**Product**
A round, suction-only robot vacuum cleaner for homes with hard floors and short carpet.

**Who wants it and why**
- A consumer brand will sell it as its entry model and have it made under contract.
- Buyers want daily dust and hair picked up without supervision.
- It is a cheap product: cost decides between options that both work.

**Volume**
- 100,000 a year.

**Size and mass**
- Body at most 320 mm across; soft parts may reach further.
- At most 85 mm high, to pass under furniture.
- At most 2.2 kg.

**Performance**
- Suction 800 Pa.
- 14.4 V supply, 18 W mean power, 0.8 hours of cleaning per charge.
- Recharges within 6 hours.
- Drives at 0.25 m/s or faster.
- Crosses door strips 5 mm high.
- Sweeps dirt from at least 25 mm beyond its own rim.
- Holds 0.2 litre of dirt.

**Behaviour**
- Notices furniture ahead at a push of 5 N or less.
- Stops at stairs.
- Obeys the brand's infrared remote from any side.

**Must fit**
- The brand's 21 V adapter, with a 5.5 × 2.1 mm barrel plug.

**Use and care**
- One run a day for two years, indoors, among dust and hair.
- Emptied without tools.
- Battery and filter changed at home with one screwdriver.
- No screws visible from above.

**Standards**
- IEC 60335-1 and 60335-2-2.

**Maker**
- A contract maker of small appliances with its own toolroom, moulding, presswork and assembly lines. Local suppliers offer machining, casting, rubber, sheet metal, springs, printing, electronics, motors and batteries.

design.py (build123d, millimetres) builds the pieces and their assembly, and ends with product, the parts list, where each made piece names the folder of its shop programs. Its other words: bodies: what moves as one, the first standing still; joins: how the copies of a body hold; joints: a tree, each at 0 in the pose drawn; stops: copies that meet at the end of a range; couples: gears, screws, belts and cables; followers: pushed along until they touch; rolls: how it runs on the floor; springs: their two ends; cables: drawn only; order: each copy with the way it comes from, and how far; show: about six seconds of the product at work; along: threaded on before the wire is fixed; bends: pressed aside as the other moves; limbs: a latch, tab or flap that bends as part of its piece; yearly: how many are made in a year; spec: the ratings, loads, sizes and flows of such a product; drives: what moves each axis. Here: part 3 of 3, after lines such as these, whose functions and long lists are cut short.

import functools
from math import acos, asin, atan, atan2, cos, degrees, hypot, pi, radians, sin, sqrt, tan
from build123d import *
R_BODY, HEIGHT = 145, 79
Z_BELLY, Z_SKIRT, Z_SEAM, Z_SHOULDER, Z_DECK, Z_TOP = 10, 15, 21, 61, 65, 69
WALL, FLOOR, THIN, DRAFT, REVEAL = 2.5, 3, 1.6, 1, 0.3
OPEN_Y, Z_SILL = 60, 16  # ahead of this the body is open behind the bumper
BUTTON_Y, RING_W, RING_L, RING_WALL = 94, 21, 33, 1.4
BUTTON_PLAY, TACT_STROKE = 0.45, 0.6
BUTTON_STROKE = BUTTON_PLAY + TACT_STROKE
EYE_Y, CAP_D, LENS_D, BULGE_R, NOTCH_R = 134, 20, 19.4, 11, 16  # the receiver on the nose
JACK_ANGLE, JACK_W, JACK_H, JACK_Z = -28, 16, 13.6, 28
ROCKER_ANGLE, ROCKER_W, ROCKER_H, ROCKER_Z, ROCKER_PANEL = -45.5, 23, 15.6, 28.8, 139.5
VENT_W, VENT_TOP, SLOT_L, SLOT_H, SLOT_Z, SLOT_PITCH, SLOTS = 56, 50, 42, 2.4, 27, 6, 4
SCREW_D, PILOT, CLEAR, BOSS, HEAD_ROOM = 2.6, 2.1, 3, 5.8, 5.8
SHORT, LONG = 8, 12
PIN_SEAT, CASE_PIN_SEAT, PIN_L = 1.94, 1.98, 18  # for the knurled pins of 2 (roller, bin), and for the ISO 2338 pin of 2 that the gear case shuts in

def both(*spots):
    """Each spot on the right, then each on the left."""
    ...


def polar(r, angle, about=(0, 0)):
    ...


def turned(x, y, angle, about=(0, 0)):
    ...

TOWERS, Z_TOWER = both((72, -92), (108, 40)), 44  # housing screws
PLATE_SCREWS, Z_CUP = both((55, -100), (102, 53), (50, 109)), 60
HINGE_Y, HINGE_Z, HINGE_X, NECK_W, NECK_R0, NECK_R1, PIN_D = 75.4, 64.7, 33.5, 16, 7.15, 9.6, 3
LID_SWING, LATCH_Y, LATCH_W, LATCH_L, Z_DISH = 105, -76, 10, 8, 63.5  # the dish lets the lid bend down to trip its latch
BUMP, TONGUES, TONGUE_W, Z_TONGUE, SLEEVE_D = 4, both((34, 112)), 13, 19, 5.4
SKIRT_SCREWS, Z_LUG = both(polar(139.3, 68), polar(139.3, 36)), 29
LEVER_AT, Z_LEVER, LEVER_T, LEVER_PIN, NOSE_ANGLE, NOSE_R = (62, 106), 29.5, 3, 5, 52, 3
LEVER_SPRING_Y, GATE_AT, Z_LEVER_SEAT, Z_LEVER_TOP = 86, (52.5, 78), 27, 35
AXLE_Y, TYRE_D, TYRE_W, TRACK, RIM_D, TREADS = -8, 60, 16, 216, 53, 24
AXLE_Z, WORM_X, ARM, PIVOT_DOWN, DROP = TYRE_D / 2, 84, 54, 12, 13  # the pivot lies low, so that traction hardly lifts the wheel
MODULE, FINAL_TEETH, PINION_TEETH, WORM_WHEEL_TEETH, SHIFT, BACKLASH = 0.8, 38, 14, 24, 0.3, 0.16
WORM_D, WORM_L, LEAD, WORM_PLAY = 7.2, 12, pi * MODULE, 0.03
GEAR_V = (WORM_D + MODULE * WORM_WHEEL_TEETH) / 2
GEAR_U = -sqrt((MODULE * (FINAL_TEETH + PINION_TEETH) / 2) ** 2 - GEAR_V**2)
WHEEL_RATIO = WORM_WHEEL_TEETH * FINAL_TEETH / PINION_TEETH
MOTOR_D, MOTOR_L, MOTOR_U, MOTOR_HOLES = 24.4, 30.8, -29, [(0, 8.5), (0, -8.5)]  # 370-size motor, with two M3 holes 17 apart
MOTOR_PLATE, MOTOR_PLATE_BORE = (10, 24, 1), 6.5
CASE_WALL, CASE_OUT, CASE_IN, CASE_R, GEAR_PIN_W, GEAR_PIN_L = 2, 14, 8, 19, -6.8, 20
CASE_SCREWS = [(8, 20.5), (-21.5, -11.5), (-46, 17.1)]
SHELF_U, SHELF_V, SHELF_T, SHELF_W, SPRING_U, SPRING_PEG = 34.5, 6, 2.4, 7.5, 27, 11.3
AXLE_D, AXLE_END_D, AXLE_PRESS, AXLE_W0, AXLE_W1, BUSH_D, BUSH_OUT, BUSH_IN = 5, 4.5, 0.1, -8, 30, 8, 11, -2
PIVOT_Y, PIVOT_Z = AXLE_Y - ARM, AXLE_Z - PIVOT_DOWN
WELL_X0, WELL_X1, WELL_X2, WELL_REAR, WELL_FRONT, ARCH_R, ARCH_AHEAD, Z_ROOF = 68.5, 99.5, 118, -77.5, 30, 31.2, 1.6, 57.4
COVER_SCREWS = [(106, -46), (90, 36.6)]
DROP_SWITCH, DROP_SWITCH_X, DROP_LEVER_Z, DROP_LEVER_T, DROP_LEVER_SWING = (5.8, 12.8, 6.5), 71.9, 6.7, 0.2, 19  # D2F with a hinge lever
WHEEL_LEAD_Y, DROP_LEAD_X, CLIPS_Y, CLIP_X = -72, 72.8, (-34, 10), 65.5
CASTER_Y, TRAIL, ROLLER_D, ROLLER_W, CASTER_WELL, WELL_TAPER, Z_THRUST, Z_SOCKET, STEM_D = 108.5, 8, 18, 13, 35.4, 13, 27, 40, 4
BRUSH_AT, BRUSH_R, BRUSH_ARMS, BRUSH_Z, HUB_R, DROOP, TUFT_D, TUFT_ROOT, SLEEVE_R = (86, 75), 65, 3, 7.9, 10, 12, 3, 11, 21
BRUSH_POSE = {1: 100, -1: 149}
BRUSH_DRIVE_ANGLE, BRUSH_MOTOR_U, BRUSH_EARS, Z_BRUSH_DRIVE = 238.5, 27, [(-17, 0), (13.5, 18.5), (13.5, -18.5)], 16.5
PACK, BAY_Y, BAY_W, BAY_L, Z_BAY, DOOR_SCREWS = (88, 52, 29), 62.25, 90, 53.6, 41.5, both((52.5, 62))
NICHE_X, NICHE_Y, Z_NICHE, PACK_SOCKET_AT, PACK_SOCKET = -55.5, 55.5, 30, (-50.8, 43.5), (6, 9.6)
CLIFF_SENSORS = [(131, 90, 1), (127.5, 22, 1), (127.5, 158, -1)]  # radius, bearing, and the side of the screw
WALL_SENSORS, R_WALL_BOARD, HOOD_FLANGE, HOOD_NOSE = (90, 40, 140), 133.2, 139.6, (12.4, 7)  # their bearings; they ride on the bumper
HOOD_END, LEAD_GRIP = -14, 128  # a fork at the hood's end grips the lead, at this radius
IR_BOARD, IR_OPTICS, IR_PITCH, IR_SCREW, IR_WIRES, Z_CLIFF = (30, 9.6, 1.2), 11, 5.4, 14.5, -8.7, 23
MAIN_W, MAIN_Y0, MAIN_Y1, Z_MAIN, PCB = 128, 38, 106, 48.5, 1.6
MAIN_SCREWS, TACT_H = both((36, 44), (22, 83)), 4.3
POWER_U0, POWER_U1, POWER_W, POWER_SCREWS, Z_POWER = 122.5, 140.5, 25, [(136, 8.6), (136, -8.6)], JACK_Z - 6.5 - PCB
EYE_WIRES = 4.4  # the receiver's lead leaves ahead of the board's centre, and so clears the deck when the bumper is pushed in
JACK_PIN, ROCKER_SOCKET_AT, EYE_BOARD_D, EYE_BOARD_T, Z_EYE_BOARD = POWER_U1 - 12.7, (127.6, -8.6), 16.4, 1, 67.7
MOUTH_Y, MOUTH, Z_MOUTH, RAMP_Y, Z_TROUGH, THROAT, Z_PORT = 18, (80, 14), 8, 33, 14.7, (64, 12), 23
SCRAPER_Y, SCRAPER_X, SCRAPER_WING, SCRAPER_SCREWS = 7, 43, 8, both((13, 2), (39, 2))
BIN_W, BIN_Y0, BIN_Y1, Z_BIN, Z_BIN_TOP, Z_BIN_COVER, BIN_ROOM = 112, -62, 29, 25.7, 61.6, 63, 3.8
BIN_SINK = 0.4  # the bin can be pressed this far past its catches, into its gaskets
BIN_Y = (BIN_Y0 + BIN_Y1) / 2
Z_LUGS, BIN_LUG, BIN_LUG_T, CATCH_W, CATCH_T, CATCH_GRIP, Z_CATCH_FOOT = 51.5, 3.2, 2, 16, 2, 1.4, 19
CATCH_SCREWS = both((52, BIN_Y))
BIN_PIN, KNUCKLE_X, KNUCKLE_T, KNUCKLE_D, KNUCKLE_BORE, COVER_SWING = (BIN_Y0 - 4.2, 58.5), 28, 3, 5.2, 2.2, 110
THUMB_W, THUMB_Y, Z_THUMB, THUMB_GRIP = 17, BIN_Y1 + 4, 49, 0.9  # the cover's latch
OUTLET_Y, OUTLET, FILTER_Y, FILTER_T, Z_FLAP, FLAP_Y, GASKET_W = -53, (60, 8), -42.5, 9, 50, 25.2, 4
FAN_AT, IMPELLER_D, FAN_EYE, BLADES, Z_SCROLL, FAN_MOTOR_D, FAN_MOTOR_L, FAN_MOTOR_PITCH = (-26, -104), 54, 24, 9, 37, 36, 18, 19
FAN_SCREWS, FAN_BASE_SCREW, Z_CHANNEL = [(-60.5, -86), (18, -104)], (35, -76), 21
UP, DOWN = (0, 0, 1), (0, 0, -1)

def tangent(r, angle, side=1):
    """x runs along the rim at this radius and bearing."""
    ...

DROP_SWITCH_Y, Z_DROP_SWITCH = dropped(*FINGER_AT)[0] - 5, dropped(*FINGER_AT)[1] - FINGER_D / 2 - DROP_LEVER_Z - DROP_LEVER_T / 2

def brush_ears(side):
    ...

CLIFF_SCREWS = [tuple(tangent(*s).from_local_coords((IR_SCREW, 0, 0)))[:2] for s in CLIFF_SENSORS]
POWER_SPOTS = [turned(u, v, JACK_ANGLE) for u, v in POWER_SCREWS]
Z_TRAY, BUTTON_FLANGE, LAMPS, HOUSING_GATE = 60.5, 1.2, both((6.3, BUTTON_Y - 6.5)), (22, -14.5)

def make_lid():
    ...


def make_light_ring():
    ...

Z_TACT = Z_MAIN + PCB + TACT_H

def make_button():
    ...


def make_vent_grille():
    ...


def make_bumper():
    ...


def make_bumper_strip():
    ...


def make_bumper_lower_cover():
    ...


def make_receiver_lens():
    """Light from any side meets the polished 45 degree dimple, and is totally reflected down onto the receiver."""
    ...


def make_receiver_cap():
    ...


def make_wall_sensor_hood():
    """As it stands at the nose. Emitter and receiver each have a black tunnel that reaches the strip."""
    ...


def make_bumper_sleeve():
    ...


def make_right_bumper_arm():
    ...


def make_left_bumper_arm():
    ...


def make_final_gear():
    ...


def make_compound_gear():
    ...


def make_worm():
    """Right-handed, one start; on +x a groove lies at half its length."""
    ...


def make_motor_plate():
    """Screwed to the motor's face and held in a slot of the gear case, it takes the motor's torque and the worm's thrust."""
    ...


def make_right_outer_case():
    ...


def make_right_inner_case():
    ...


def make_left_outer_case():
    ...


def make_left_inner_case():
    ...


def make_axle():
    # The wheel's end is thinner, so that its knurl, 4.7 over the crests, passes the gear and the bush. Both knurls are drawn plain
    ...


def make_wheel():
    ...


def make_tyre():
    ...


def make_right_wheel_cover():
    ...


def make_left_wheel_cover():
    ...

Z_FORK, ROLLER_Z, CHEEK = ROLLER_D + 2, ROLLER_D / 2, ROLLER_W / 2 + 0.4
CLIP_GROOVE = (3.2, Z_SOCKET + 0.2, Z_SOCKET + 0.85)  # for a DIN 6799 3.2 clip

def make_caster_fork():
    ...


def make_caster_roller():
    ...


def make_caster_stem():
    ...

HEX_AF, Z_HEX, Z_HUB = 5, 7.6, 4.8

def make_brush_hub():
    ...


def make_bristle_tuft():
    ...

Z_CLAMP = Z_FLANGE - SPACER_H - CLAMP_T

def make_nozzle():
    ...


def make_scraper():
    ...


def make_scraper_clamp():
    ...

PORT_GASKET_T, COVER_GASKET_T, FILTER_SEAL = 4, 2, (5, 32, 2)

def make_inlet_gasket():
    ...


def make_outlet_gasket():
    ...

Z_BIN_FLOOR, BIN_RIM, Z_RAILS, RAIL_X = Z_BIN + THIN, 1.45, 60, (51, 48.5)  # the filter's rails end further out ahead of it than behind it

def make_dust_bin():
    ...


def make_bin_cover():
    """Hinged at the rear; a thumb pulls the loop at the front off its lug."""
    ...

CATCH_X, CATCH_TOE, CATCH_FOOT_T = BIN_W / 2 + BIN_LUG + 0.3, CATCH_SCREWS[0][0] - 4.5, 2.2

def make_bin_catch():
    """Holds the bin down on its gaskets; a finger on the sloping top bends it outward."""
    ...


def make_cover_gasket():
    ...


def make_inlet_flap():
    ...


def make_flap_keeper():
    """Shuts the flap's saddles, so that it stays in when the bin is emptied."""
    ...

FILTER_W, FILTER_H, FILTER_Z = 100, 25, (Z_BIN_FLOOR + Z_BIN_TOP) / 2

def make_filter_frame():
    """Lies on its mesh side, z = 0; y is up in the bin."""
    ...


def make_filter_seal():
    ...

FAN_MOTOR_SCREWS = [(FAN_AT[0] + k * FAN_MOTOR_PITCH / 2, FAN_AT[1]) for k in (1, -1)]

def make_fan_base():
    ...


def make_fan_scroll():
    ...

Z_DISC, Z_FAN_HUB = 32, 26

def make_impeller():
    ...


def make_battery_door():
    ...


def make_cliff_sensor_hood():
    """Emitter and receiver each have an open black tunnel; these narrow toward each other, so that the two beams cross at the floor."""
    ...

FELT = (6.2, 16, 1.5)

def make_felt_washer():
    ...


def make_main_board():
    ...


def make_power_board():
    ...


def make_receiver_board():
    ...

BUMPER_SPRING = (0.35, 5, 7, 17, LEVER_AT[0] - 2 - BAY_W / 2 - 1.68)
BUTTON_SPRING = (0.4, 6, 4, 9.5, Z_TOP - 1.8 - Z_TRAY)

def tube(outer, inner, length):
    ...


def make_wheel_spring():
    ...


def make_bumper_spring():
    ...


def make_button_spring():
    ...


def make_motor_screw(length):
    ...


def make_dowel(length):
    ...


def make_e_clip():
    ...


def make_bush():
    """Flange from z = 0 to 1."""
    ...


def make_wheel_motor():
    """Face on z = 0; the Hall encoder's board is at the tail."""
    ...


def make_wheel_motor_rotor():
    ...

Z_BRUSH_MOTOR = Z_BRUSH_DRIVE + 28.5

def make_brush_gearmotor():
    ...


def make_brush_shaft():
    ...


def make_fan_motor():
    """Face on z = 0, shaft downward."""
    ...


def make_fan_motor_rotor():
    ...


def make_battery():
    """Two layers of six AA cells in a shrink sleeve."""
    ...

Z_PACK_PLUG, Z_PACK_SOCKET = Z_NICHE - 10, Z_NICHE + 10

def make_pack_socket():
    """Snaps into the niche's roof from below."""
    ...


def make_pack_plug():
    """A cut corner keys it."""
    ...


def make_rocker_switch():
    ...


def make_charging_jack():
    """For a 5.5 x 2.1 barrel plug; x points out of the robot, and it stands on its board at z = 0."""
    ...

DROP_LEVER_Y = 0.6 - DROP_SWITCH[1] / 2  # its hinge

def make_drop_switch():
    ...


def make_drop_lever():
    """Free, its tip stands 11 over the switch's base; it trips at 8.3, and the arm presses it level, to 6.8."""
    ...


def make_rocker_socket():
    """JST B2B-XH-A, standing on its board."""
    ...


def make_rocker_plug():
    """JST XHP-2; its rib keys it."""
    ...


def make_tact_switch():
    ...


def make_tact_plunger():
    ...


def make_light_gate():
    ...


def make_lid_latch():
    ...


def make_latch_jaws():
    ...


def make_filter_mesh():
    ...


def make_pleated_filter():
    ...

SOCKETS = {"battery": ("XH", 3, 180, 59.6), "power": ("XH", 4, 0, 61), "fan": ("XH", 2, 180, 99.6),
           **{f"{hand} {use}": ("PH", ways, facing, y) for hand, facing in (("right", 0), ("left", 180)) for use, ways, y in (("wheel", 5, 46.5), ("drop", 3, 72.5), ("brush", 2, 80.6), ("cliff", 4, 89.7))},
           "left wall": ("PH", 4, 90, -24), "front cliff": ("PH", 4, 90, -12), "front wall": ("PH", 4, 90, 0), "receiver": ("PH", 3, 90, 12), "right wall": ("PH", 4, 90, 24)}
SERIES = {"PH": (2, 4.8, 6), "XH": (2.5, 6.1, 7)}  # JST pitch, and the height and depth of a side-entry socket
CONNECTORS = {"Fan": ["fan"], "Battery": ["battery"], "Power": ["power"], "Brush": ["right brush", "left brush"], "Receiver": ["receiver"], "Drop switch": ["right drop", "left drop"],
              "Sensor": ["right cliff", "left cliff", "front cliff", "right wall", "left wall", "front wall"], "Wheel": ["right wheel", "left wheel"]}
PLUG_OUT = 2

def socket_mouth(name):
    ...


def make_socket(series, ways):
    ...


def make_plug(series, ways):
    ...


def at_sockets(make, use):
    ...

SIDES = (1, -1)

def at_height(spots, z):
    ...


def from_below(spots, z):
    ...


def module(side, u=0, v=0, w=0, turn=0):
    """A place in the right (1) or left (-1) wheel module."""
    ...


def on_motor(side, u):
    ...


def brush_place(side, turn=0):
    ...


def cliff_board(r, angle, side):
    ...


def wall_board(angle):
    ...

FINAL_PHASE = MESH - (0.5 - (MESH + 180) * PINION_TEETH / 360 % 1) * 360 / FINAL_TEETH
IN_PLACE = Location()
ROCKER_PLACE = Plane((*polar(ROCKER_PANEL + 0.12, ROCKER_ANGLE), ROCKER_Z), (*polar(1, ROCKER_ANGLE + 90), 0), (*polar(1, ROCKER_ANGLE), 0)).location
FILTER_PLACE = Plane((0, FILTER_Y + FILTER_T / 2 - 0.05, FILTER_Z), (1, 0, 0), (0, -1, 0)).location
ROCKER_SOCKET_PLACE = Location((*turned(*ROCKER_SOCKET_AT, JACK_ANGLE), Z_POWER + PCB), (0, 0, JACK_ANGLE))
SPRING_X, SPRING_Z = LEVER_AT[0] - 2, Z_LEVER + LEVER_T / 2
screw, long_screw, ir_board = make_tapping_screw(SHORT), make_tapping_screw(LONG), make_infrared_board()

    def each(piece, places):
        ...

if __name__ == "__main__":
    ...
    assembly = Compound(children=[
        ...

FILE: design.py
        IN_PLACE * make_lid(),  # Lid-1
        Pos(0, LATCH_Y) * make_lid_latch(),  # Lid latch-1
        Pos(0, LATCH_Y) * make_latch_jaws(),  # Latch jaws-1
        IN_PLACE * make_light_ring(),  # Light ring-1
        IN_PLACE * make_button(),  # Button-1
        Pos(0, BUTTON_Y, Z_TRAY) * make_button_spring(),  # Button spring-1
        IN_PLACE * make_vent_grille(),  # Vent grille-1
        *each(long_screw, from_below(TOWERS, Z_TOWER - WALL)),  # Housing screw
        *each(screw, from_below(PLATE_SCREWS, Z_CUP - 2)),  # Plate screw
        IN_PLACE * make_bumper(),  # Bumper-1
        IN_PLACE * make_bumper_strip(),  # Bumper window strip-1
        IN_PLACE * make_bumper_lower_cover(),  # Bumper lower cover-1
        *each(screw, from_below(SKIRT_SCREWS, Z_TONGUE)),  # Bumper screw
        Pos(0, EYE_Y, Z_EYE_BOARD) * make_receiver_board(),  # Receiver board-1
        Pos(0, EYE_Y) * make_receiver_lens(),  # Receiver lens-1
        Pos(0, EYE_Y) * make_receiver_cap(),  # Receiver cap-1
        *each(make_bumper_sleeve(), at_height(TONGUES, 0)),  # Bumper sleeve
        *each(long_screw, from_below(TONGUES, Z_SILL - 1.5)),  # Sleeve screw
        IN_PLACE * make_right_bumper_arm(),  # Right bumper arm-1
        IN_PLACE * make_left_bumper_arm(),  # Left bumper arm-1
        *each(make_bumper_spring(), [Location((s * SPRING_X, LEVER_SPRING_Y, SPRING_Z), (0, -90 * s, 0)) for s in SIDES]),  # Bumper spring
        *each(tube(7, 3.2, 0.5), at_height(both(LEVER_AT), Z_LEVER_TOP + 0.3)),  # Arm washer
        *each(screw, at_height(both(LEVER_AT), Z_LEVER_TOP + 0.8)),  # Arm screw
        module(1) * make_right_inner_case(),  # Right inner gear case-1
        module(1) * make_right_outer_case(),  # Right outer gear case-1
        module(-1) * make_left_inner_case(),  # Left inner gear case-1
        module(-1) * make_left_outer_case(),  # Left outer gear case-1
        *each(screw, [module(s, u, v, WALL) for s in SIDES for u, v in CASE_SCREWS]),  # Case screw
        *each(make_bush(), [module(s, w=w) * Rot(flip, 0, 0) for s in SIDES for w, flip in ((BUSH_IN, 180), (BUSH_OUT, 0))]),  # Axle bush
        *each(make_wheel_motor(), [on_motor(s, MOTOR_U) for s in SIDES]),  # Wheel motor
        *each(make_wheel_motor_rotor(), [on_motor(s, MOTOR_U) for s in SIDES]),  # Wheel motor rotor
        *each(make_motor_plate(), [on_motor(s, MOTOR_U) for s in SIDES]),  # Motor plate
        *each(make_motor_screw(4), [on_motor(s, MOTOR_U + MOTOR_PLATE[2]) * Pos(*at) for s in SIDES for at in MOTOR_HOLES]),  # Wheel motor screw
        *each(make_worm(), [on_motor(s, GEAR_U - WORM_L / 2) for s in SIDES]),  # Worm
        *each(make_dowel(GEAR_PIN_L), [module(s, GEAR_U, GEAR_V, GEAR_PIN_W) for s in SIDES]),  # Gear pin
        *each(make_compound_gear(), [module(s, GEAR_U, GEAR_V) for s in SIDES]),  # Compound gear
        *each(make_final_gear(), [module(s, turn=FINAL_PHASE) for s in SIDES]),  # Final gear
        *each(make_axle(), [module(s) for s in SIDES]),  # Axle
        *each(make_wheel(), [module(s) for s in SIDES]),  # Wheel
        *each(make_tyre(), [module(s) for s in SIDES]),  # Tyre
        *each(make_wheel_spring(), at_height(both((WORM_X, AXLE_Y + SPRING_U)), AXLE_Z + SHELF_V)),  # Wheel spring
        IN_PLACE * make_right_wheel_cover(),  # Right wheel cover-1
        IN_PLACE * make_left_wheel_cover(),  # Left wheel cover-1
        *each(screw, at_height(both(*COVER_SCREWS), AXLE_Z + 2)),  # Cover screw
        *each(make_drop_switch(), at_height(both((DROP_SWITCH_X, DROP_SWITCH_Y)), Z_DROP_SWITCH)),  # Drop switch
        *each(make_drop_lever(), at_height(both((DROP_SWITCH_X, DROP_SWITCH_Y)), Z_DROP_SWITCH)),  # Drop switch lever
        Pos(0, CASTER_Y) * make_caster_fork(),  # Caster fork-1
        Pos(0, CASTER_Y) * make_caster_stem(),  # Caster stem-1
        Pos(0, CASTER_Y, CLIP_GROOVE[1]) * make_e_clip(),  # Caster clip-1
        Location((0, CASTER_Y - TRAIL, ROLLER_Z), (0, 90, 0)) * make_caster_roller(),  # Caster roller-1
        Location((-PIN_L / 2, CASTER_Y - TRAIL, ROLLER_Z), (0, 90, 0)) * make_dowel(PIN_L),  # Roller pin-1
        *each(make_brush_gearmotor(), [Location((s * BRUSH_AT[0], BRUSH_AT[1], 0), (0, 0, 270 + s * (BRUSH_DRIVE_ANGLE - 270))) for s in SIDES]),  # Brush gearmotor
        *each(make_brush_shaft(), [brush_place(s) for s in SIDES]),  # Brush gearmotor shaft
        *each(screw, at_height(brush_ears(1) + brush_ears(-1), Z_BRUSH_DRIVE + 5)),  # Gearmotor screw
        *each(make_felt_washer(), at_height(both(BRUSH_AT), Z_BRUSH_DRIVE - WALL - FELT[2])),  # Felt washer
        *each(make_brush_hub(), [brush_place(s) for s in SIDES]),  # Brush hub
        *each(make_bristle_tuft(), [brush_place(s, k * 360 / BRUSH_ARMS) for s in SIDES for k in range(BRUSH_ARMS)]),  # Bristle tuft
        *each(screw, from_below(both(BRUSH_AT), Z_HUB + 1.2)),  # Brush screw
        IN_PLACE * make_nozzle(),  # Nozzle-1
        IN_PLACE * make_scraper(),  # Scraper-1
        Pos(0, 0, Z_CLAMP) * make_scraper_clamp(),  # Scraper clamp-1
        *each(long_screw, from_below(SCRAPER_SCREWS, Z_CLAMP)),  # Nozzle screw
        Pos(0, MOUTH_Y, Z_PORT) * make_inlet_gasket(),  # Inlet gasket-1
        Pos(0, OUTLET_Y, Z_PORT) * make_outlet_gasket(),  # Outlet gasket-1
        IN_PLACE * make_dust_bin(),  # Dust bin-1
        IN_PLACE * make_bin_cover(),  # Bin cover-1
        *each(make_dowel(PIN_L), [Location((s * KNUCKLE_X, *BIN_PIN), (0, 90 * s, 0)) for s in SIDES]),  # Bin hinge pin
        *each(make_bin_catch(), [Location((0, BIN_Y, 0), (0, 0, 90 - 90 * s)) for s in SIDES]),  # Bin catch
        *each(screw, at_height(CATCH_SCREWS, Z_CATCH_FOOT + CATCH_FOOT_T)),  # Catch screw
        Pos(0, 0, Z_BIN_COVER - COVER_GASKET_T) * make_cover_gasket(),  # Cover gasket-1
        IN_PLACE * make_inlet_flap(),  # Inlet flap-1
        IN_PLACE * make_flap_keeper(),  # Flap keeper-1
        FILTER_PLACE * make_filter_frame(),  # Filter frame-1
        FILTER_PLACE * make_filter_mesh(),  # Filter mesh-1
        FILTER_PLACE * make_pleated_filter(),  # Pleated filter-1
        *each(make_filter_seal(), [FILTER_PLACE * Pos(s * (RAIL_X[1] + FILTER_SEAL[0] / 2 + 0.3), -1, FILTER_T - 0.1) for s in SIDES]),  # Filter seal
        IN_PLACE * make_fan_base(),  # Fan base-1
        IN_PLACE * make_fan_scroll(),  # Fan scroll-1
        Pos(*FAN_AT) * make_impeller(),  # Impeller-1
        Pos(*FAN_AT, Z_SCROLL + 2) * make_fan_motor(),  # Fan motor-1
        Pos(*FAN_AT, Z_SCROLL + 2) * make_fan_motor_rotor(),  # Fan motor rotor-1
        *each(make_motor_screw(6), from_below(FAN_MOTOR_SCREWS, Z_SCROLL)),  # Fan motor screw
        *each(long_screw, at_height(FAN_SCREWS, Z_PORT + 2)),  # Fan screw
        Pos(*FAN_BASE_SCREW, Z_PORT) * screw,  # Fan base screw-1
        Pos(0, BAY_Y, Z_BELLY + 2.2) * make_battery(),  # Battery-1
        Pos(*PACK_SOCKET_AT) * make_pack_socket(),  # Pack socket-1
        Pos(*PACK_SOCKET_AT) * make_pack_plug(),  # Pack plug-1
        IN_PLACE * make_battery_door(),  # Battery door-1
        *each(screw, from_below(DOOR_SCREWS, Z_BELLY + 2.4)),  # Door screw
        Pos(0, 0, Z_MAIN) * make_main_board(),  # Main board-1
        *each(screw, at_height(MAIN_SCREWS, Z_MAIN + PCB)),  # Board screw
        Pos(0, BUTTON_Y, Z_MAIN + PCB) * make_tact_switch(),  # Start switch-1
        Pos(0, BUTTON_Y, Z_MAIN + PCB) * make_tact_plunger(),  # Start switch plunger-1
        *each(make_light_gate(), at_height(both(GATE_AT), Z_MAIN)),  # Light gate

        Location((0, 0, Z_POWER), (0, 0, JACK_ANGLE)) * make_power_board(),  # Power board-1
        Location((*polar(POWER_U1 + 1, JACK_ANGLE), Z_POWER + PCB), (0, 0, JACK_ANGLE)) * make_charging_jack(),  # Charging jack-1
        *each(screw, at_height(POWER_SPOTS, Z_POWER + PCB)),  # Power board screw
        ROCKER_PLACE * make_rocker_switch(),  # Rocker switch-1
        ROCKER_SOCKET_PLACE * make_rocker_socket(),  # Rocker socket-1
        ROCKER_SOCKET_PLACE * make_rocker_plug(),  # Rocker plug-1
        *each(make_cliff_sensor_hood(), [tangent(*s).location for s in CLIFF_SENSORS]),  # Cliff sensor hood
        *each(ir_board, [cliff_board(*s) for s in CLIFF_SENSORS]),  # Cliff sensor board
        *each(screw, at_height(CLIFF_SCREWS, Z_CLIFF + IR_BOARD[2])),  # Sensor screw
        *each(make_wall_sensor_hood(), [Rot(0, 0, angle - 90) for angle in WALL_SENSORS]),  # Wall sensor hood
        *each(ir_board, [wall_board(angle) for angle in WALL_SENSORS]),  # Wall sensor board
        *each(screw, [wall_board(angle) * Location((IR_SCREW, 0, 0), (180, 0, 0)) for angle in WALL_SENSORS]),  # Hood screw
        *at_sockets(make_socket, "Fan"),  # Fan socket
        *at_sockets(make_plug, "Fan"),  # Fan plug
        *at_sockets(make_socket, "Battery"),  # Battery socket
        *at_sockets(make_plug, "Battery"),  # Battery plug
        *at_sockets(make_socket, "Power"),  # Power socket
        *at_sockets(make_plug, "Power"),  # Power plug
        *at_sockets(make_socket, "Brush"),  # Brush socket
        *at_sockets(make_plug, "Brush"),  # Brush plug
        *at_sockets(make_socket, "Sensor"),  # Sensor socket
        *at_sockets(make_plug, "Sensor"),  # Sensor plug
        *at_sockets(make_socket, "Receiver"),  # Receiver socket
        *at_sockets(make_plug, "Receiver"),  # Receiver plug
        *at_sockets(make_socket, "Drop switch"),  # Drop switch socket
        *at_sockets(make_plug, "Drop switch"),  # Drop switch plug
        *at_sockets(make_socket, "Wheel"),  # Wheel socket
        *at_sockets(make_plug, "Wheel"),  # Wheel plug
    ])


# ======== The product
def copies(name, *numbers):
    return [f"{name}-{n}" for n in (numbers if len(numbers) > 1 else range(1, numbers[0] + 1))]


def made(name, material, finish, folder=None, **more):
    return {name: {"folder": folder or name.lower().replace(" ", "_"), "material": material, "finish": finish, **more}}


def unit(what, *parts):
    """A bought unit: the name, material, finish and grams of each of its parts."""
    return {name: {"bought": what, "material": material, "finish": finish, "grams": grams} for name, material, finish, grams in parts}


def put(names, way=None, travel=None):
    step = {"put": [names] if isinstance(names, str) else names}
    return {**step, "from": list(way), "travel": travel} if way else step


def group(name, *steps):
    return {"group": name, "steps": list(steps)}


def hinge(name, on, at, axis, **more):
    return {"name": name, "type": "hinge", "on": on, "moves": name, "at": list(at), "axis": list(axis), **more}


def slide(name, on, at, axis, travel, **more):
    return {**hinge(name, on, at, axis, range=travel, **more), "type": "slide"}


def lead(d, colours, start, leaves, way, end, enters, body="chassis", fast=1):
    """A bundle of wires, one of each colour: from start, leaving in one direction, by way of some points, to its end. So many points are fast to the body."""
    points = [Vector(p) for p in (start, *way, end)]
    headings = [Vector(leaves), *[(b - a).normalized() + (c - b).normalized() for a, b, c in zip(points, points[1:], points[2:])], Vector(enters)]
    colours, across = colours.split(), Plane(start, z_dir=leaves).x_dir
    wires = [{"d": d, "finish": f"{colour} rubber", "through": []} for colour in colours]
    for k, (point, heading) in enumerate(zip(points, headings)):
        section = Plane(point, across - heading * across.dot(heading) / heading.dot(heading), heading)
        across = section.x_dir
        for n, wire in enumerate(wires):
            at = section.from_local_coords(polar(d / 2 / sin(pi / len(wires)), 360 * n / len(wires)))
            wire["through"].append([body if k < fast else "chassis", [round(v, 2) for v in at], [round(v, 3) for v in section.z_dir]])
    return wires


def to_board(socket, d, colours, start, leaves, way, side=1, body="chassis", fast=1):
    """A lead to one of the main board's plugs; side -1 mirrors its way."""
    series, _, facing, _ = SOCKETS[socket]
    flip = lambda p: (side * p[0], p[1], p[2])
    end = (*polar(PLUG_OUT, facing, socket_mouth(socket)), Z_MAIN + PCB + SERIES[series][1] / 2)
    return lead(d, colours, flip(start), flip(leaves), [flip(p) for p in way], end, (*polar(-1, facing), 0), body, fast)


def from_hood(socket, angle, way):
    """A wall sensor's lead: from its board through the hood's fork."""
    back = R_WALL_BOARD - IR_BOARD[2] - LEAD_GRIP
    start, *held = [tuple((wall_board(angle) * Pos(x, 0, -z)).position) for x, z in ((IR_WIRES, 0), (IR_WIRES - 1.1, back - 1.2), (HOOD_END + 1.4, back), (HOOD_END - 1.6, back + 0.2))]
    return to_board(socket, 0.8, "red blue orange black", start, (*polar(-1, angle), 0), held + way, body="bumper", fast=4)


wires_of = lambda place: tuple((place * Pos(IR_WIRES, 0, 0)).position)
WHITE, BLACK, NATURAL, SMOKE = "#d8d3c9 plastic", "black plastic", "white plastic", "#3a3b3e plastic"
AHEAD, BEHIND, RIGHT, LEFT = (0, 1, 0), (0, -1, 0), (1, 0, 0), (-1, 0, 0)
HANDS = [(1, "right", 1), (-1, "left", 2)]  # side, its word, and the number of its copies
POWER_WIRES = (128, 8.5)
Z_PH = Z_MAIN + PCB + SERIES["PH"][1] / 2
LEVER_SWING, FLAP_SWING, BUMPER_ROCK, CATCH_BEND, THUMB_BEND, BIN_LIFT = 14, 50.8, 1.2, 4, 6.5, 48
BUMPER_OFF = 70  # the bumper stands so far ahead while its four leads are plugged in; they are long enough for that

pieces = {
    **made("Chassis", "ABS", WHITE), **made("Upper housing", "ABS", WHITE), **made("Top plate", "ABS", WHITE), **made("Lid", "ABS", WHITE),
    **made("Light ring", "PC", "#2c2e2a plastic"), **made("Button", "PC", "#62655e plastic"), **made("Vent grille", "ABS", WHITE),
    **made("Bumper", "ABS", WHITE), **made("Bumper window strip", "PC", SMOKE), **made("Bumper lower cover", "ABS", WHITE),
    **made("Receiver lens", "PC", "clear"), **made("Receiver cap", "ABS", WHITE), **made("Bumper sleeve", "acetal (POM)", NATURAL),
    **made("Right bumper arm", "acetal (POM)", BLACK), **made("Left bumper arm", "acetal (POM)", BLACK),
    **made("Right inner gear case", "ABS", BLACK), **made("Right outer gear case", "ABS", BLACK), **made("Left inner gear case", "ABS", BLACK), **made("Left outer gear case", "ABS", BLACK),
    **made("Worm", "brass C360", "brass"), **made("Compound gear", "PA6", NATURAL), **made("Final gear", "acetal (POM)", NATURAL),
    **made("Axle", "stainless steel 304", "stainless steel"), **made("Wheel", "acetal (POM)", "grey plastic"), **made("Tyre", "TPE", "black rubber"),
    **made("Motor plate", "galvanised steel DX51D", "zinc steel"), **made("Right wheel cover", "ABS", BLACK), **made("Left wheel cover", "ABS", BLACK),
    **made("Caster fork", "acetal (POM)", BLACK), **made("Caster roller", "PA6", BLACK), **made("Caster stem", "stainless steel 304", "stainless steel"),
    **made("Brush hub", "PP", "grey plastic"), **made("Felt washer", "felt", "grey felt"),
    **made("Nozzle", "ABS", "grey plastic"), **made("Scraper", "TPE", "black rubber"), **made("Scraper clamp", "stainless steel 304", "stainless steel"),
    **made("Inlet gasket", "foam", "black foam"), **made("Outlet gasket", "foam", "black foam"), **made("Cover gasket", "foam", "black foam"), **made("Filter seal", "foam", "black foam"),
    **made("Dust bin", "ABS", "clear"), **made("Bin cover", "ABS", "clear"), **made("Inlet flap", "ABS", "clear"), **made("Flap keeper", "ABS", "clear"), **made("Filter frame", "ABS", "#2f6b68 plastic"),
    **made("Fan base", "ABS", BLACK), **made("Fan scroll", "ABS", BLACK), **made("Impeller", "PA6-GF30", BLACK),
    **made("Battery door", "ABS", WHITE), **made("Bin catch", "acetal (POM)", "grey plastic"), **made("Cliff sensor hood", "ABS", BLACK), **made("Wall sensor hood", "ABS", BLACK),
    **made("Wheel spring", "spring steel", "steel"), **made("Bumper spring", "spring steel", "steel"), **made("Button spring", "spring steel", "steel"),
    **made("Main board", "FR4", "green"), **made("Power board", "FR4", "green"), **made("Receiver board", "FR4", "green"),
    **made("Cliff sensor board", "FR4", "green", "infrared_board"), **made("Wall sensor board", "FR4", "green", "infrared_board"),
    **{f"{use} screw": {"bought": f"TAPPING {SCREW_D}x{SHORT}"} for use in ("Plate", "Bumper", "Arm", "Case", "Cover", "Gearmotor", "Brush", "Fan base", "Door", "Board", "Power board", "Sensor", "Hood", "Catch")},
    **{f"{use} screw": {"bought": f"TAPPING {SCREW_D}x{LONG}"} for use in ("Housing", "Sleeve", "Nozzle", "Fan")},
    "Wheel motor screw": {"bought": "ISO7045 M3x4"}, "Fan motor screw": {"bought": "ISO7045 M3x6"}, "Arm washer": {"bought": "ISO7089 M3"}, "Caster clip": {"bought": "DIN6799 3.2"},
    "Gear pin": {"bought": f"ISO2338 2x{GEAR_PIN_L}"}, "Rocker switch": {"bought": "SWITCH rocker"},
    **unit("steel pin 2 x 18, straight-knurled at one end", ("Roller pin", "steel", "steel", 0.45)),
    **unit("stainless steel pin 2 x 18, straight-knurled at one end", ("Bin hinge pin", "stainless steel 304", "stainless steel", 0.45)),
    **unit("JST B2B-XH-A socket, 3 A", ("Rocker socket", "PA6", NATURAL, 0.4)),
    **unit("keyed 3-way connector socket, 2.5 pitch, 3 A, for a panel of 2", ("Pack socket", "PA6", BLACK, 0.7)),
    **unit("keyed 3-way connector plug, 2.5 pitch, 3 A, on the pack's lead", ("Pack plug", "PA6", BLACK, 0.6)),
    **unit("oil-filled sintered bronze flange bush 5 x 8 x 6", ("Axle bush", "sintered bronze", "bronze", 1.4)),
    **unit("brushed DC motor RF-370, 12 V 2 W, 6000 rpm, knurled shaft, with Hall encoder and suppression capacitors", ("Wheel motor", "steel", "zinc steel", 42), ("Wheel motor rotor", "steel", "steel", 16)),
    **unit("geared DC motor 12 V 1 W, 50:1, 150 rpm, with suppression capacitors", ("Brush gearmotor", "ABS", BLACK, 50), ("Brush gearmotor shaft", "acetal (POM)", NATURAL, 3)),
    **unit("brushless DC motor 3618 with built-in driver, 14.4 V 11 W, 15000 rpm, knurled shaft", ("Fan motor", "steel", "zinc steel", 55), ("Fan motor rotor", "steel", "steel", 25)),
    **unit("NiMH battery pack 14.4 V 1.2 Ah, 12 AA cells, with resettable fuse and thermistor", ("Battery", "steel", "#2f8f4e plastic", 295)),
    **unit("DC socket 5.5 x 2.1 with square bezel, for board mounting, 24 V 2 A", ("Charging jack", "PBT-GF30", BLACK, 2)),
    **unit("subminiature microswitch D2F-01FL with hinge lever and lead, 30 V 0.1 A", ("Drop switch", "PBT-GF30", BLACK, 0.6), ("Drop switch lever", "stainless steel 304", "stainless steel", 0.06)),
    **unit("tact switch 6 x 6 x 4.3, 2.55 N, 24 V 50 mA", ("Start switch", "PA6", BLACK, 0.25), ("Start switch plunger", "PA6", BLACK, 0.03)),
    **unit("slotted photo-interrupter ITR9608", ("Light gate", "PC", BLACK, 0.7)),
    **unit("push-push latch, 4 N", ("Lid latch", "PA6", BLACK, 1), ("Latch jaws", "acetal (POM)", BLACK, 0.3)),
    **unit("nylon bristle tuft, 0.15 mm filaments, 3 x 54", ("Bristle tuft", "PA6", "#2f6b68 plastic", 0.4)),
    **unit("woven nylon filter mesh, 100 x 25", ("Filter mesh", "fabric", "grey fabric", 0.3)),
    **unit("pleated HEPA filter element 100 x 25 x 7", ("Pleated filter", "paper", "white paper", 5)),
    **unit("JST XHP-2 crimp plug", ("Rocker plug", "PA6", NATURAL, 0.3)),
}
for use, names in CONNECTORS.items():
    series, ways, *_ = SOCKETS[names[0]]
    pieces |= unit(f"JST {'PHR' if series == 'PH' else 'XHP'}-{ways} crimp plug", (f"{use} plug", "PA6", NATURAL, 0.3))
    pieces |= unit(f"JST S{ways}B-{series}-{'K' if series == 'PH' else 'A'} socket, {2 if series == 'PH' else 3} A", (f"{use} socket", "PA6", NATURAL, 0.4))
sockets = [socket for use, names in CONNECTORS.items() for socket in copies(f"{use} socket", len(names))]
pieces["Latch jaws"]["flexible"] = pieces["Bristle tuft"]["flexible"] = True
pieces["Wheel motor"]["threads"] = [{"male": False, "d": 3, "pitch": 0.5, "from": [*at, 0], "to": [*at, -3.8]} for at in MOTOR_HOLES]
pieces["Fan motor"]["threads"] = [{"male": False, "d": 3, "pitch": 0.5, "from": [x, 0, 0], "to": [x, 0, 5.5]} for x, _ in both((FAN_MOTOR_PITCH / 2, 0))]

bodies = {
    "chassis": ["Chassis-1"], "lid": ["Lid-1"], "button": ["Button-1"], "start switch": ["Start switch plunger-1"], "fan": ["Impeller-1", "Fan motor rotor-1"],
    "bumper": ["Bumper-1", "Bumper window strip-1", "Bumper lower cover-1", *copies("Bumper screw", 4), "Receiver board-1", "Receiver lens-1", "Receiver cap-1",
               *copies("Wall sensor hood", 3), *copies("Wall sensor board", 3), *copies("Hood screw", 3)],
    "caster": ["Caster fork-1", "Caster stem-1", "Caster clip-1", "Roller pin-1"], "caster roller": ["Caster roller-1"],
    "bin": ["Dust bin-1", "Flap keeper-1", *copies("Bin hinge pin", 2)], "flap": ["Inlet flap-1"], "bin cover": ["Bin cover-1", "Cover gasket-1"],
    "filter": ["Filter frame-1", "Filter mesh-1", "Pleated filter-1", *copies("Filter seal", 2)],
}
joins = [
    ["Lid latch-1", "Upper housing-1", "snap"], ["Bumper window strip-1", "Bumper-1", "glue"], ["Receiver lens-1", "Bumper-1", "glue"], ["Receiver cap-1", "Receiver lens-1", "glue"],
    ["Caster stem-1", "Caster fork-1", "press"], ["Roller pin-1", "Caster fork-1", "press"], ["Impeller-1", "Fan motor rotor-1", "press"],
    ["Inlet gasket-1", "Chassis-1", "glue"], ["Outlet gasket-1", "Fan base-1", "glue"], ["Cover gasket-1", "Bin cover-1", "glue"], *[[pin, "Dust bin-1", "press"] for pin in copies("Bin hinge pin", 2)],
    ["Filter mesh-1", "Filter frame-1", "glue"], ["Pleated filter-1", "Filter frame-1", "glue"], *[[seal, "Filter frame-1", "glue"] for seal in copies("Filter seal", 2)],
    *[[hood, "Bumper-1", "glue"] for hood in copies("Wall sensor hood", 3)], ["Rocker switch-1", "Chassis-1", "snap"], ["Rocker socket-1", "Power board-1", "solder"],
    ["Flap keeper-1", "Dust bin-1", "glue"], ["Pack socket-1", "Chassis-1", "snap"], ["Start switch-1", "Main board-1", "solder"], ["Charging jack-1", "Power board-1", "solder"],
    *[[socket, "Main board-1", "solder"] for socket in sockets], *[[socket.replace("socket", "plug"), socket, "press"] for socket in [*sockets, "Rocker socket-1"]],
]
bin_freed = {"lid": LID_SWING, "right bin catch": CATCH_BEND, "left bin catch": CATCH_BEND}
bin_opened = {**bin_freed, "bin": BIN_LIFT, "thumb latch": THUMB_BEND}
limbs = [
    *[{"name": f"{hand} bin catch", "of": f"Bin catch-{n}", "box": [[BIN_W / 2, -CATCH_W, Z_PORT], [WELL_X0, CATCH_W, Z_TOP]], "at": [side * (CATCH_X + CATCH_T / 2), BIN_Y, Z_PORT], "axis": [0, side, 0],
       "range": [0, CATCH_BEND]} for side, hand, n in HANDS],
    {"name": "thumb latch", "of": "Bin cover-1", "box": [[-THUMB_W / 2 - 1, BIN_Y1, Z_THUMB - 1], [THUMB_W / 2 + 1, THUMB_Y + 1, Z_BIN_COVER - 0.2]], "at": [0, BIN_Y1 + 0.8, Z_BIN_COVER - 0.2], "axis": [1, 0, 0], "range": [0, THUMB_BEND]},
]
joints = [
    hinge("fan", "chassis", (*FAN_AT, Z_DISC), DOWN),
    hinge("caster", "chassis", (0, CASTER_Y, Z_THRUST + 5), UP),
    hinge("caster roller", "caster", (0, CASTER_Y - TRAIL, ROLLER_Z), LEFT),
    # The bumper floats on two sleeves in their slots
    {**slide("bumper", "chassis", (0, TONGUES[0][1], Z_TONGUE + 1), BEHIND, {"slide": [0, BUMP], "turn": [-BUMPER_ROCK, BUMPER_ROCK]}, about=list(UP), after={"bumper.slide": BUMP / 2}), "type": "turn-slide"},
    hinge("lid", "chassis", (0, HINGE_Y, HINGE_Z), LEFT, range=[0, LID_SWING], holds_by=["Latch jaws-1", "Lid-1"]),
    slide("button", "chassis", (0, BUTTON_Y, Z_DECK), DOWN, [0, BUTTON_STROKE]),
    slide("start switch", "chassis", (0, BUTTON_Y, Z_TACT - 1), DOWN, [0, TACT_STROKE]),
    slide("bin", "chassis", (0, BIN_Y, Z_BIN), UP, [-BIN_SINK, BIN_LIFT], comes_out=True, holds_by="hand", after=bin_freed),
    hinge("bin cover", "bin", (0, *BIN_PIN), RIGHT, range=[0, COVER_SWING], holds_by=["Bin cover-1", "Dust bin-1"], after=bin_opened),
    slide("filter", "bin", (0, FILTER_Y, FILTER_Z), UP, [0, 37], comes_out=True, holds_by=["Filter seal-1", "Dust bin-1"], after={**bin_opened, "bin cover": COVER_SWING}),
    hinge("flap", "bin", (0, FLAP_Y, Z_FLAP + 1.2), LEFT, range=[0, FLAP_SWING], holds_by="load"),
]
couples, followers = [], [{"joint": "start switch", "between": ["Start switch plunger-1", "Button-1"], "toward": -1}]
springs = [{"copy": "Button spring-1", "from": ["chassis", [0, BUTTON_Y, Z_TRAY]], "to": ["button", [0, BUTTON_Y, Z_TRAY + BUTTON_SPRING[4]]]}]
stops = [
    *[{"joint": "bumper.slide", "at": at, "between": ["Bumper lower cover-1", "Bumper sleeve-1"]} for at in (0, BUMP)],
    {"joint": "button", "at": 0, "between": ["Button-1", "Light ring-1"]}, {"joint": "button", "at": BUTTON_STROKE, "between": ["Button-1", "Upper housing-1"]},
    {"joint": "lid", "at": LID_SWING, "between": ["Lid-1", "Top plate-1"]}, {"joint": "bin", "at": -BIN_SINK, "between": ["Dust bin-1", "Upper housing-1"]},
    {"joint": "bin cover", "at": COVER_SWING, "between": ["Bin cover-1", "Dust bin-1"]}, {"joint": "filter", "at": 0, "between": ["Filter frame-1", "Dust bin-1"]},
]
drives = [{"joint": "fan", "by": ["Fan motor-1", "Fan motor rotor-1"], "rated": 0.005, "peak": 0.015, "speed": 15000 * 6}]
modules, brushes = [], []

# Rails: battery 14.4 V, 1.3 A running and 2.5 A at most, through its keyed plug, the fuse F1 and the rocker, which cuts all drives;
#   3.3 V, 0.3 A at most, from the regulator on the main board. The button or the charger starts it; the controller holds it on, and lets go when idle or at 12 V, after which the pack gives under 0.1 mA;
#   charger 21 V, from the jack through the power board; the main board holds it at 0.28 A, which fills the pack in five hours, and reads the pack ahead of the rocker.
# Wheel motors: one DRV8870 bridge each, pulsed down to 12 V, 0.2 A running and held to 0.7 A; they share the five-way plugs with their encoders, which show a stall.
# Drop switches: one input each, by a three-way plug of their own.
# Brush motors, pulsed down to 12 V, 0.08 A each, and the fan, 0.75 A: one low-side MOSFET each, with a free-wheel diode, by the brush and fan plugs. A shunt shows the controller a stalled brush.
#   Plus is on pin 1 of the fan's and the right brush's socket, and on pin 2 of the left brush's, so that both brushes sweep inward.
# Three cliff and three wall sensors, by the four-way plugs: steady 3.3 V for the receiver, a pulsed line for the emitter, and one input each, which is read lit and dark.
# The remote's receiver: 3.3 V and one input, by a three-way plug. The start switch and the bumper's two light gates sit on the main board itself.
hairpin = lambda k: [(k * x, y, z) for x, y, z in ((19, 123, 37), (30, 122.5, 33), (46, 121, 33), (51, 120.5, 37), (46, 121, 41), (30, 121, 41))]  # the slack of a lead to the bumper's nose
to_front = lambda k: [(k * x, y, z) for x, y, z in ((68, 112, 45), (50, 122, 47), (32, 123, 48), (24.6, 117, 51.5))]
cables = [
    *lead(1.2, "red white black", (-42.3, 85, 14.6), (-1, -4, -0.6), [(-43.4, 78, 13.8), (-43.4, 60, 13.8), (-44.4, 54.4, 14.8), (-45.9, 52.4, 23), (-49.7, 52.2, 28), (-53.7, 51.6, 23.5), (-53.5, 51, 17.5), (-51.8, 46.6, 14.2)], (*PACK_SOCKET_AT, Z_PACK_PLUG), UP),
    *to_board("battery", 1.2, "red white black", (*PACK_SOCKET_AT, Z_PACK_SOCKET), UP, [(-54.4, 42.6, 44.4), (-62, 39.5, 45), (-72, 36.5, 45.5), (-82, 39.5, 46), (-88, 49, 47.5), (-85.5, 57.5, 51), (-76, 59.6, 52.9)]),
    *to_board("fan", 1.1, "red black", (*polar(FAN_MOTOR_D / 2, 135, FAN_AT), 50), (-1, 1, 0), [(-56, -77, 52), (-63.8, -62, 53), *[(-CLIP_X, y, 52) for y in (-46, *CLIPS_Y, 26)], (-68, 34.6, 54), (-80, 39, 56), (-91, 52, 57), (-94, 76, 57), (-88, 94, 55), (-76, 99.6, 53)]),
    *to_board("power", 1.2, "orange red yellow black", (*turned(*POWER_WIRES, JACK_ANGLE), Z_POWER + PCB), UP, [(117.3, -52, 30), (120, -47, 40), (124, -36, 45), (126, -20, 45), (126, 6, 45), (122, 23, 45), (112, 31, 46), (101, 35, 48), (92, 44, 51), (86, 55, 53), (76, 60.8, 53)]),
    *lead(1.2, "red orange", (*polar(ROCKER_PANEL - 14, ROCKER_ANGLE), ROCKER_Z + 2.4), UP, [(89.5, -89, 39), (96, -85, 45), (104, -77, 45), (108.2, -68.5, 39)], tuple((ROCKER_SOCKET_PLACE * Pos(0, 0, 9.8)).position), DOWN),
    *to_board("receiver", 0.8, "red white black", (0, EYE_Y + EYE_WIRES, Z_EYE_BOARD), DOWN, [(0, 135, 58.5), (2, 127, 55.5), (9, 124, 47), *hairpin(1), (18, 119, 44), (12.6, 116, 50.6)], body="bumper"),
    *to_board("front cliff", 0.8, "red yellow orange black", wires_of(cliff_board(*CLIFF_SENSORS[0])), UP, [(-8.8, 129, 30), (-9.6, 122, 35), (-11, 116.5, 41), (-12, 115.5, 49.5)]),
    *from_hood("front wall", WALL_SENSORS[0], [(-21, 126, 45), *hairpin(-1)[1:], (-14, 120.5, 43), (-4, 120, 48), (0, 115, 52)]),
    *from_hood("right wall", WALL_SENSORS[1], [(83.5, 94.5, 45), (81, 90, 40), (75, 94, 37.5), (74, 104, 40), *to_front(1)]),
    *from_hood("left wall", WALL_SENSORS[2], [(-108.6, 65.5, 48.5), (-104, 64, 50), (-100, 70, 50), (-92, 85, 47), (-80, 99, 46), *to_front(-1)]),
]

for side, hand, n in HANDS:
    Hand, out, x = hand.title(), (side, 0, 0), side * WORM_X
    inner, outer, cover, lever = f"{Hand} inner gear case-1", f"{Hand} outer gear case-1", f"{Hand} wheel cover-1", f"{Hand} bumper arm-1"
    motor, rotor, worm, pin, gear, final, axle, wheel, tyre, hub = (f"{p}-{n}" for p in ("Wheel motor", "Wheel motor rotor", "Worm", "Gear pin", "Compound gear", "Final gear", "Axle", "Wheel", "Tyre", "Brush hub"))
    bush_in, bush_out = copies("Axle bush", 2 * n - 1, 2 * n)
    plate, plate_screws = f"Motor plate-{n}", copies("Wheel motor screw", 2 * n - 1, 2 * n)
    case_screws, tufts = (copies(p, 3 * n - 2, 3 * n - 1, 3 * n) for p in ("Case screw", "Bristle tuft"))
    arm, spring_at = f"{hand} suspension", [x, AXLE_Y + SPRING_U]
    bodies |= {arm: [inner, outer, *case_screws, bush_in, bush_out, motor, plate, *plate_screws, pin], f"{hand} wheel": [axle, final, wheel, tyre], f"{hand} gear": [gear], f"{hand} rotor": [rotor, worm],
               f"{hand} brush": [f"Brush gearmotor shaft-{n}", hub, *tufts, f"Brush screw-{n}"], f"{hand} bumper arm": [lever], f"{hand} drop switch": [f"Drop switch lever-{n}"]}
    joins += [[bush_in, inner, "press"], [bush_out, outer, "press"], [pin, inner, "press"], [worm, rotor, "press"], [final, axle, "press"], [wheel, axle, "press"], [tyre, wheel, "press"],
              [f"Drop switch-{n}", "Chassis-1", "glue"], [f"Light gate-{n}", "Main board-1", "solder"], [f"Felt washer-{n}", "Chassis-1", "glue"], *[[hub, tuft, "overmould"] for tuft in tufts]]
    joints += [
        hinge(arm, "chassis", (x, PIVOT_Y, PIVOT_Z), LEFT, range=[0, DROP], lifted=True),
        hinge(f"{hand} wheel", arm, (side * TRACK / 2, AXLE_Y, AXLE_Z), LEFT),
        hinge(f"{hand} gear", arm, (x, AXLE_Y + GEAR_U, AXLE_Z + GEAR_V), LEFT),
        hinge(f"{hand} rotor", arm, (x, AXLE_Y + MOTOR_U, AXLE_Z), AHEAD),
        hinge(f"{hand} brush", "chassis", (side * BRUSH_AT[0], BRUSH_AT[1], Z_BRUSH_DRIVE + 4), (0, 0, side)),
        hinge(f"{hand} bumper arm", "chassis", (side * LEVER_AT[0], LEVER_AT[1], SPRING_Z), (0, 0, -side), range=[0, LEVER_SWING]),
        hinge(f"{hand} drop switch", "chassis", (side * DROP_SWITCH_X, DROP_SWITCH_Y + DROP_LEVER_Y, Z_DROP_SWITCH + DROP_LEVER_Z), LEFT, range=[0, DROP_LEVER_SWING + 0.4]),
    ]
    couples += [{"follows": f"{hand} gear", "drive": f"{hand} wheel", "ratio": -FINAL_TEETH / PINION_TEETH, "between": [gear, final]},
                {"follows": f"{hand} rotor", "drive": f"{hand} gear", "ratio": WORM_WHEEL_TEETH, "between": [worm, gear]}]
    followers += [{"joint": f"{hand} bumper arm", "between": [lever, "Bumper-1"], "toward": -1}, {"joint": f"{hand} drop switch", "between": [f"Drop switch lever-{n}", inner], "toward": -1}]
    stops += [{"joint": arm, "at": 0, "between": [outer, cover]}, {"joint": arm, "at": DROP, "between": [outer, "Chassis-1"]}]
    springs += [{"copy": f"Wheel spring-{n}", "from": [arm, [*spring_at, AXLE_Z + SHELF_V]], "to": ["chassis", [*spring_at, Z_ROOF]]},
                {"copy": f"Bumper spring-{n}", "from": [f"{hand} bumper arm", [side * SPRING_X, LEVER_SPRING_Y, SPRING_Z]], "to": ["chassis", [side * (SPRING_X - BUMPER_SPRING[4]), LEVER_SPRING_Y, SPRING_Z]]}]
    drives += [{"joint": f"{hand} wheel", "by": [motor, rotor], "rated": 0.07, "peak": 0.25, "speed": round(6000 * 6 / WHEEL_RATIO)},
               {"joint": f"{hand} brush", "by": [f"Brush gearmotor-{n}", f"Brush gearmotor shaft-{n}"], "rated": 0.03, "peak": 0.08, "speed": 150 * 6}]
    cables += [
        *to_board(f"{hand} wheel", 0.9, "red blue orange yellow black", (WORM_X - 9, WHEEL_LEAD_Y, AXLE_Z), LEFT, [(66, WHEEL_LEAD_Y, 30.2), (59, -73, 33.5), (56, -73, 41), (59, -67.5, 47), (64.2, -58, 48),
                 *[(CLIP_X, y, 48) for y in (-46, *CLIPS_Y, 27)], (67.6, 33.8, 49), (75, 36, 51), (80.4, 40, 52), (78.4, 45, Z_PH), (72, 46.5, Z_PH)], side, arm),
        *to_board(f"{hand} drop", 0.7, "green black", (DROP_SWITCH_X, DROP_SWITCH_Y + 5.3, Z_DROP_SWITCH - 2.2), AHEAD, [(DROP_SWITCH_X, 14, 16), (72.2, 20.5, 22), (DROP_LEAD_X, 25, 28.8), (DROP_LEAD_X, WELL_FRONT + 1, AXLE_Z),
                 (75, 35.4, 33), (83, 39, 40), (88, 48, 45), (88, 62, 49), (83, 70.6, 51.6), (74, 72.5, Z_PH)], side),
        *to_board(f"{hand} brush", 0.9, "red black", (*polar(4.5, 45, polar(BRUSH_MOTOR_U, BRUSH_DRIVE_ANGLE, BRUSH_AT)), Z_BRUSH_MOTOR + 1.4), (1, 1, 0), [(82, 63, 46), (85, 73, 47), (82, 79, 50.5), (74, 80.6, Z_PH)], side),
        *to_board(f"{hand} cliff", 0.8, "red yellow orange black", wires_of(cliff_board(*CLIFF_SENSORS[1])), UP, [(114.4, 56, 32), (106, 60, 41), (95, 71, 47), (86, 85, 51), (76, 89.5, Z_PH)], side),
    ]
    modules += [  # the gears are greased before the case is shut
        group(f"{hand} motor", put([motor, rotor]), put(plate, AHEAD, 20), put(plate_screws, AHEAD, 22), put(worm, AHEAD, 14)),
        group(f"{hand} axle", put(axle), put(final, out, 36)),
        group(f"{hand} case lid", put(outer), put(bush_out, (-side, 0, 0), 22)),
        group(f"{hand} tyred wheel", put(wheel), put(tyre, (-side, 0, 0), 20)),
        group(f"{hand} module", put(inner), put([bush_in, pin], out, 24), put(f"@{hand} motor", out, 30), put(gear, out, 20), put(f"@{hand} axle", out, 26),
              put(f"@{hand} case lid", out, 34), put(case_screws, out, 24), put(f"@{hand} tyred wheel", out, 20)),
    ]
    brushes += [group(f"{hand} side brush", put(hub), *[put(tuft, (*polar(1, BRUSH_POSE[side] + k * 360 / BRUSH_ARMS), -tan(radians(DROOP))), 12) for k, tuft in enumerate(tufts)])]

order = [
    *modules, *brushes,
    group("caster", put("Caster fork-1"), put("Caster stem-1", DOWN, 36), put("Caster roller-1", DOWN, 20), put("Roller pin-1", RIGHT, 26)),
    group("blower", put("Fan scroll-1"), put(["Fan motor-1", "Fan motor rotor-1"], UP, 20), put(copies("Fan motor screw", 2), DOWN, 24), put("Impeller-1", DOWN, 18)),
    group("main board", put("Main board-1"), put(["Start switch-1", "Start switch plunger-1"], UP, 10), put(sockets, UP, 10), put(copies("Light gate", 2), DOWN, 10)),
    group("power board", put("Power board-1"), put(["Charging jack-1", "Rocker socket-1"], UP, 10)),
    *[group(f"wall sensor {n}", put(f"Wall sensor hood-{n}"), *[put(f"{p}-{n}", (*polar(-1, angle), 0), 12) for p in ("Wall sensor board", "Hood screw")]) for n, angle in enumerate(WALL_SENSORS, 1)],
    group("bumper", put("Bumper-1"), put("Bumper window strip-1", AHEAD, 135), put("Receiver board-1", UP, 8), put("Receiver lens-1", UP, 8), put("Receiver cap-1", UP, 8),
          *[put(f"@wall sensor {n}", (*polar(-1, angle), 0), 30) for n, angle in enumerate(WALL_SENSORS, 1)], put("Bumper lower cover-1", DOWN, 12), put(copies("Bumper screw", 4), DOWN, 16)),
    group("filter", put("Filter frame-1"), put("Filter mesh-1", BEHIND, 12), put("Pleated filter-1", BEHIND, 12), put(copies("Filter seal", 2), BEHIND, 6)),
    group("bin cover", put("Bin cover-1"), put("Cover gasket-1", DOWN, 14)),
    group("bin", put("Dust bin-1"), put("Inlet flap-1", UP, 16), put("Flap keeper-1", UP, 12), put("@filter", UP, 39), put("@bin cover", UP, 16),
          put("Bin hinge pin-1", RIGHT, 34), put("Bin hinge pin-2", LEFT, 34)),
    group("top", put("Upper housing-1"), put(["Lid latch-1", "Latch jaws-1"], UP, 24), put("Button spring-1", UP, 14), put("Button-1", UP, 16), put("Light ring-1", UP, 10),
          put("@bin", UP, 48), put("Lid-1", UP, 20), put("Top plate-1", UP, 16), put(copies("Plate screw", 6), DOWN, 49)),
    put("Chassis-1"), put("Pack socket-1", DOWN, 34), put("@caster", DOWN, 34), put("Caster clip-1", LEFT, 9),
    put("Nozzle-1", DOWN, 16), put("Scraper-1", DOWN, 8), put("Scraper clamp-1", DOWN, 10), put(copies("Nozzle screw", 4), DOWN, 20),
    put(copies("Cliff sensor hood", 3), UP, 45), put(copies("Cliff sensor board", 3), UP, 35), put(copies("Sensor screw", 3), UP, 40), put(copies("Bin catch", 2), UP, 46), put(copies("Catch screw", 2), UP, 46),
    put(copies("Felt washer", 2), DOWN, 12), *[put([f"Brush gearmotor-{n}", f"Brush gearmotor shaft-{n}"], UP, 55) for n in (1, 2)], put(copies("Gearmotor screw", 6), UP, 48),
    put("Fan base-1", UP, 40), put("@blower", UP, 40), put([*copies("Fan screw", 2), "Fan base screw-1"], UP, 50), put(["Inlet gasket-1", "Outlet gasket-1"], UP, 40),
    put("Rocker switch-1", (*polar(1, ROCKER_ANGLE), 0), 26), put("@power board", UP, 42), put(copies("Power board screw", 2), UP, 48), put("Rocker plug-1", UP, 12),
    *[put([f"Drop switch-{n}", f"Drop switch lever-{n}"], UP, 46) for n in (1, 2)], put("@right module", UP, 62), put("@left module", UP, 62),
    put(copies("Wheel spring", 2), UP, 30), put(["Right wheel cover-1", "Left wheel cover-1"], UP, 40), put(copies("Cover screw", 4), UP, 40),
    *[step for _, hand, n in HANDS for step in (group(f"{hand} sprung arm", put(f"{hand.title()} bumper arm-1"), put(f"Bumper spring-{n}", (2 * n - 3, 0, 0), 8)), put(f"@{hand} sprung arm", UP, 38))],
    put(copies("Arm washer", 2), UP, 30), put(copies("Arm screw", 2), UP, 36), put("Vent grille-1", UP, 44),
    put("@main board", UP, 28), put(copies("Board screw", 4), UP, 22),
    put(["Power plug-1", "Wheel plug-1", "Drop switch plug-1", "Brush plug-1", "Sensor plug-1"], RIGHT, 8),
    put(["Battery plug-1", "Fan plug-1", "Wheel plug-2", "Drop switch plug-2", "Brush plug-2", "Sensor plug-2"], LEFT, 8),
    put([*copies("Sensor plug", 3, 4, 5, 6), "Receiver plug-1"], AHEAD, 8),
    put("@top", UP, 49), put(copies("Housing screw", 4), DOWN, 52), put("@bumper", AHEAD, BUMPER_OFF), put(copies("Bumper sleeve", 2), DOWN, 22), put(copies("Sleeve screw", 2), DOWN, 28),
    # The pack is plugged in while the bay is empty; its lead, 75 long, then folds into the niche
    put("Pack plug-1", DOWN, 28), put("Battery-1", DOWN, 44), put("Battery door-1", DOWN, 16), put(copies("Door screw", 2), DOWN, 22),
    put(["@right side brush"], DOWN, 14), put(["@left side brush"], DOWN, 14), put(copies("Brush screw", 2), DOWN, 16),
]

product = {
    "name": "Round robot vacuum cleaner", "yearly": 100000, "pieces": pieces, "bodies": bodies, "joins": joins, "joints": joints, "stops": stops, "limbs": limbs,
    "couples": couples, "followers": followers, "springs": springs, "drives": drives, "cables": cables, "order": order,
    "bends": [["Latch jaws-1", "Lid-1"]],
    "rolls": {"along": [0, 1, 0], "wheels": [["right wheel", "Tyre-1"], ["left wheel", "Tyre-2"], ["caster roller", "Caster roller-1"]]},
    "show": [
        {"move": {"button": BUTTON_STROKE}, "seconds": 0.3}, {"move": {"button": 0}, "light": True, "seconds": 0.3},
        {"move": {"roll": 300, "right brush": 900, "left brush": 900, "fan": 3600, "flap": FLAP_SWING}, "seconds": 2, "steady": True},
        {"move": {"bumper.slide": BUMP, "right brush": 1080, "left brush": 1080, "fan": 4320}, "seconds": 0.4, "steady": True},
        {"move": {"roll": 150, "bumper.slide": 0, "flap": 0, "right brush": 1440, "left brush": 1440, "fan": 5760}, "seconds": 1, "steady": True},
        {"move": {"lid": LID_SWING}, "seconds": 0.7}, {"move": bin_freed, "seconds": 0.2}, {"move": {"bin": BIN_LIFT}, "seconds": 0.6},
        {"move": {"thumb latch": THUMB_BEND}, "seconds": 0.2}, {"move": {"bin cover": COVER_SWING}, "seconds": 0.6},
    ],
    "spec": {"size": [None, None, HEIGHT], "grams": 2000, "volts": 14.4, "watts": 18, "run_hours": 0.8,
             "flows": [{"of": "air", "bar": 0.008, "in": [0, MOUTH_Y, Z_MOUTH + 1], "out": [0, 1 - R_BODY, SLOT_Z + SLOT_PITCH], "open": {"flap": FLAP_SWING}}]},
}
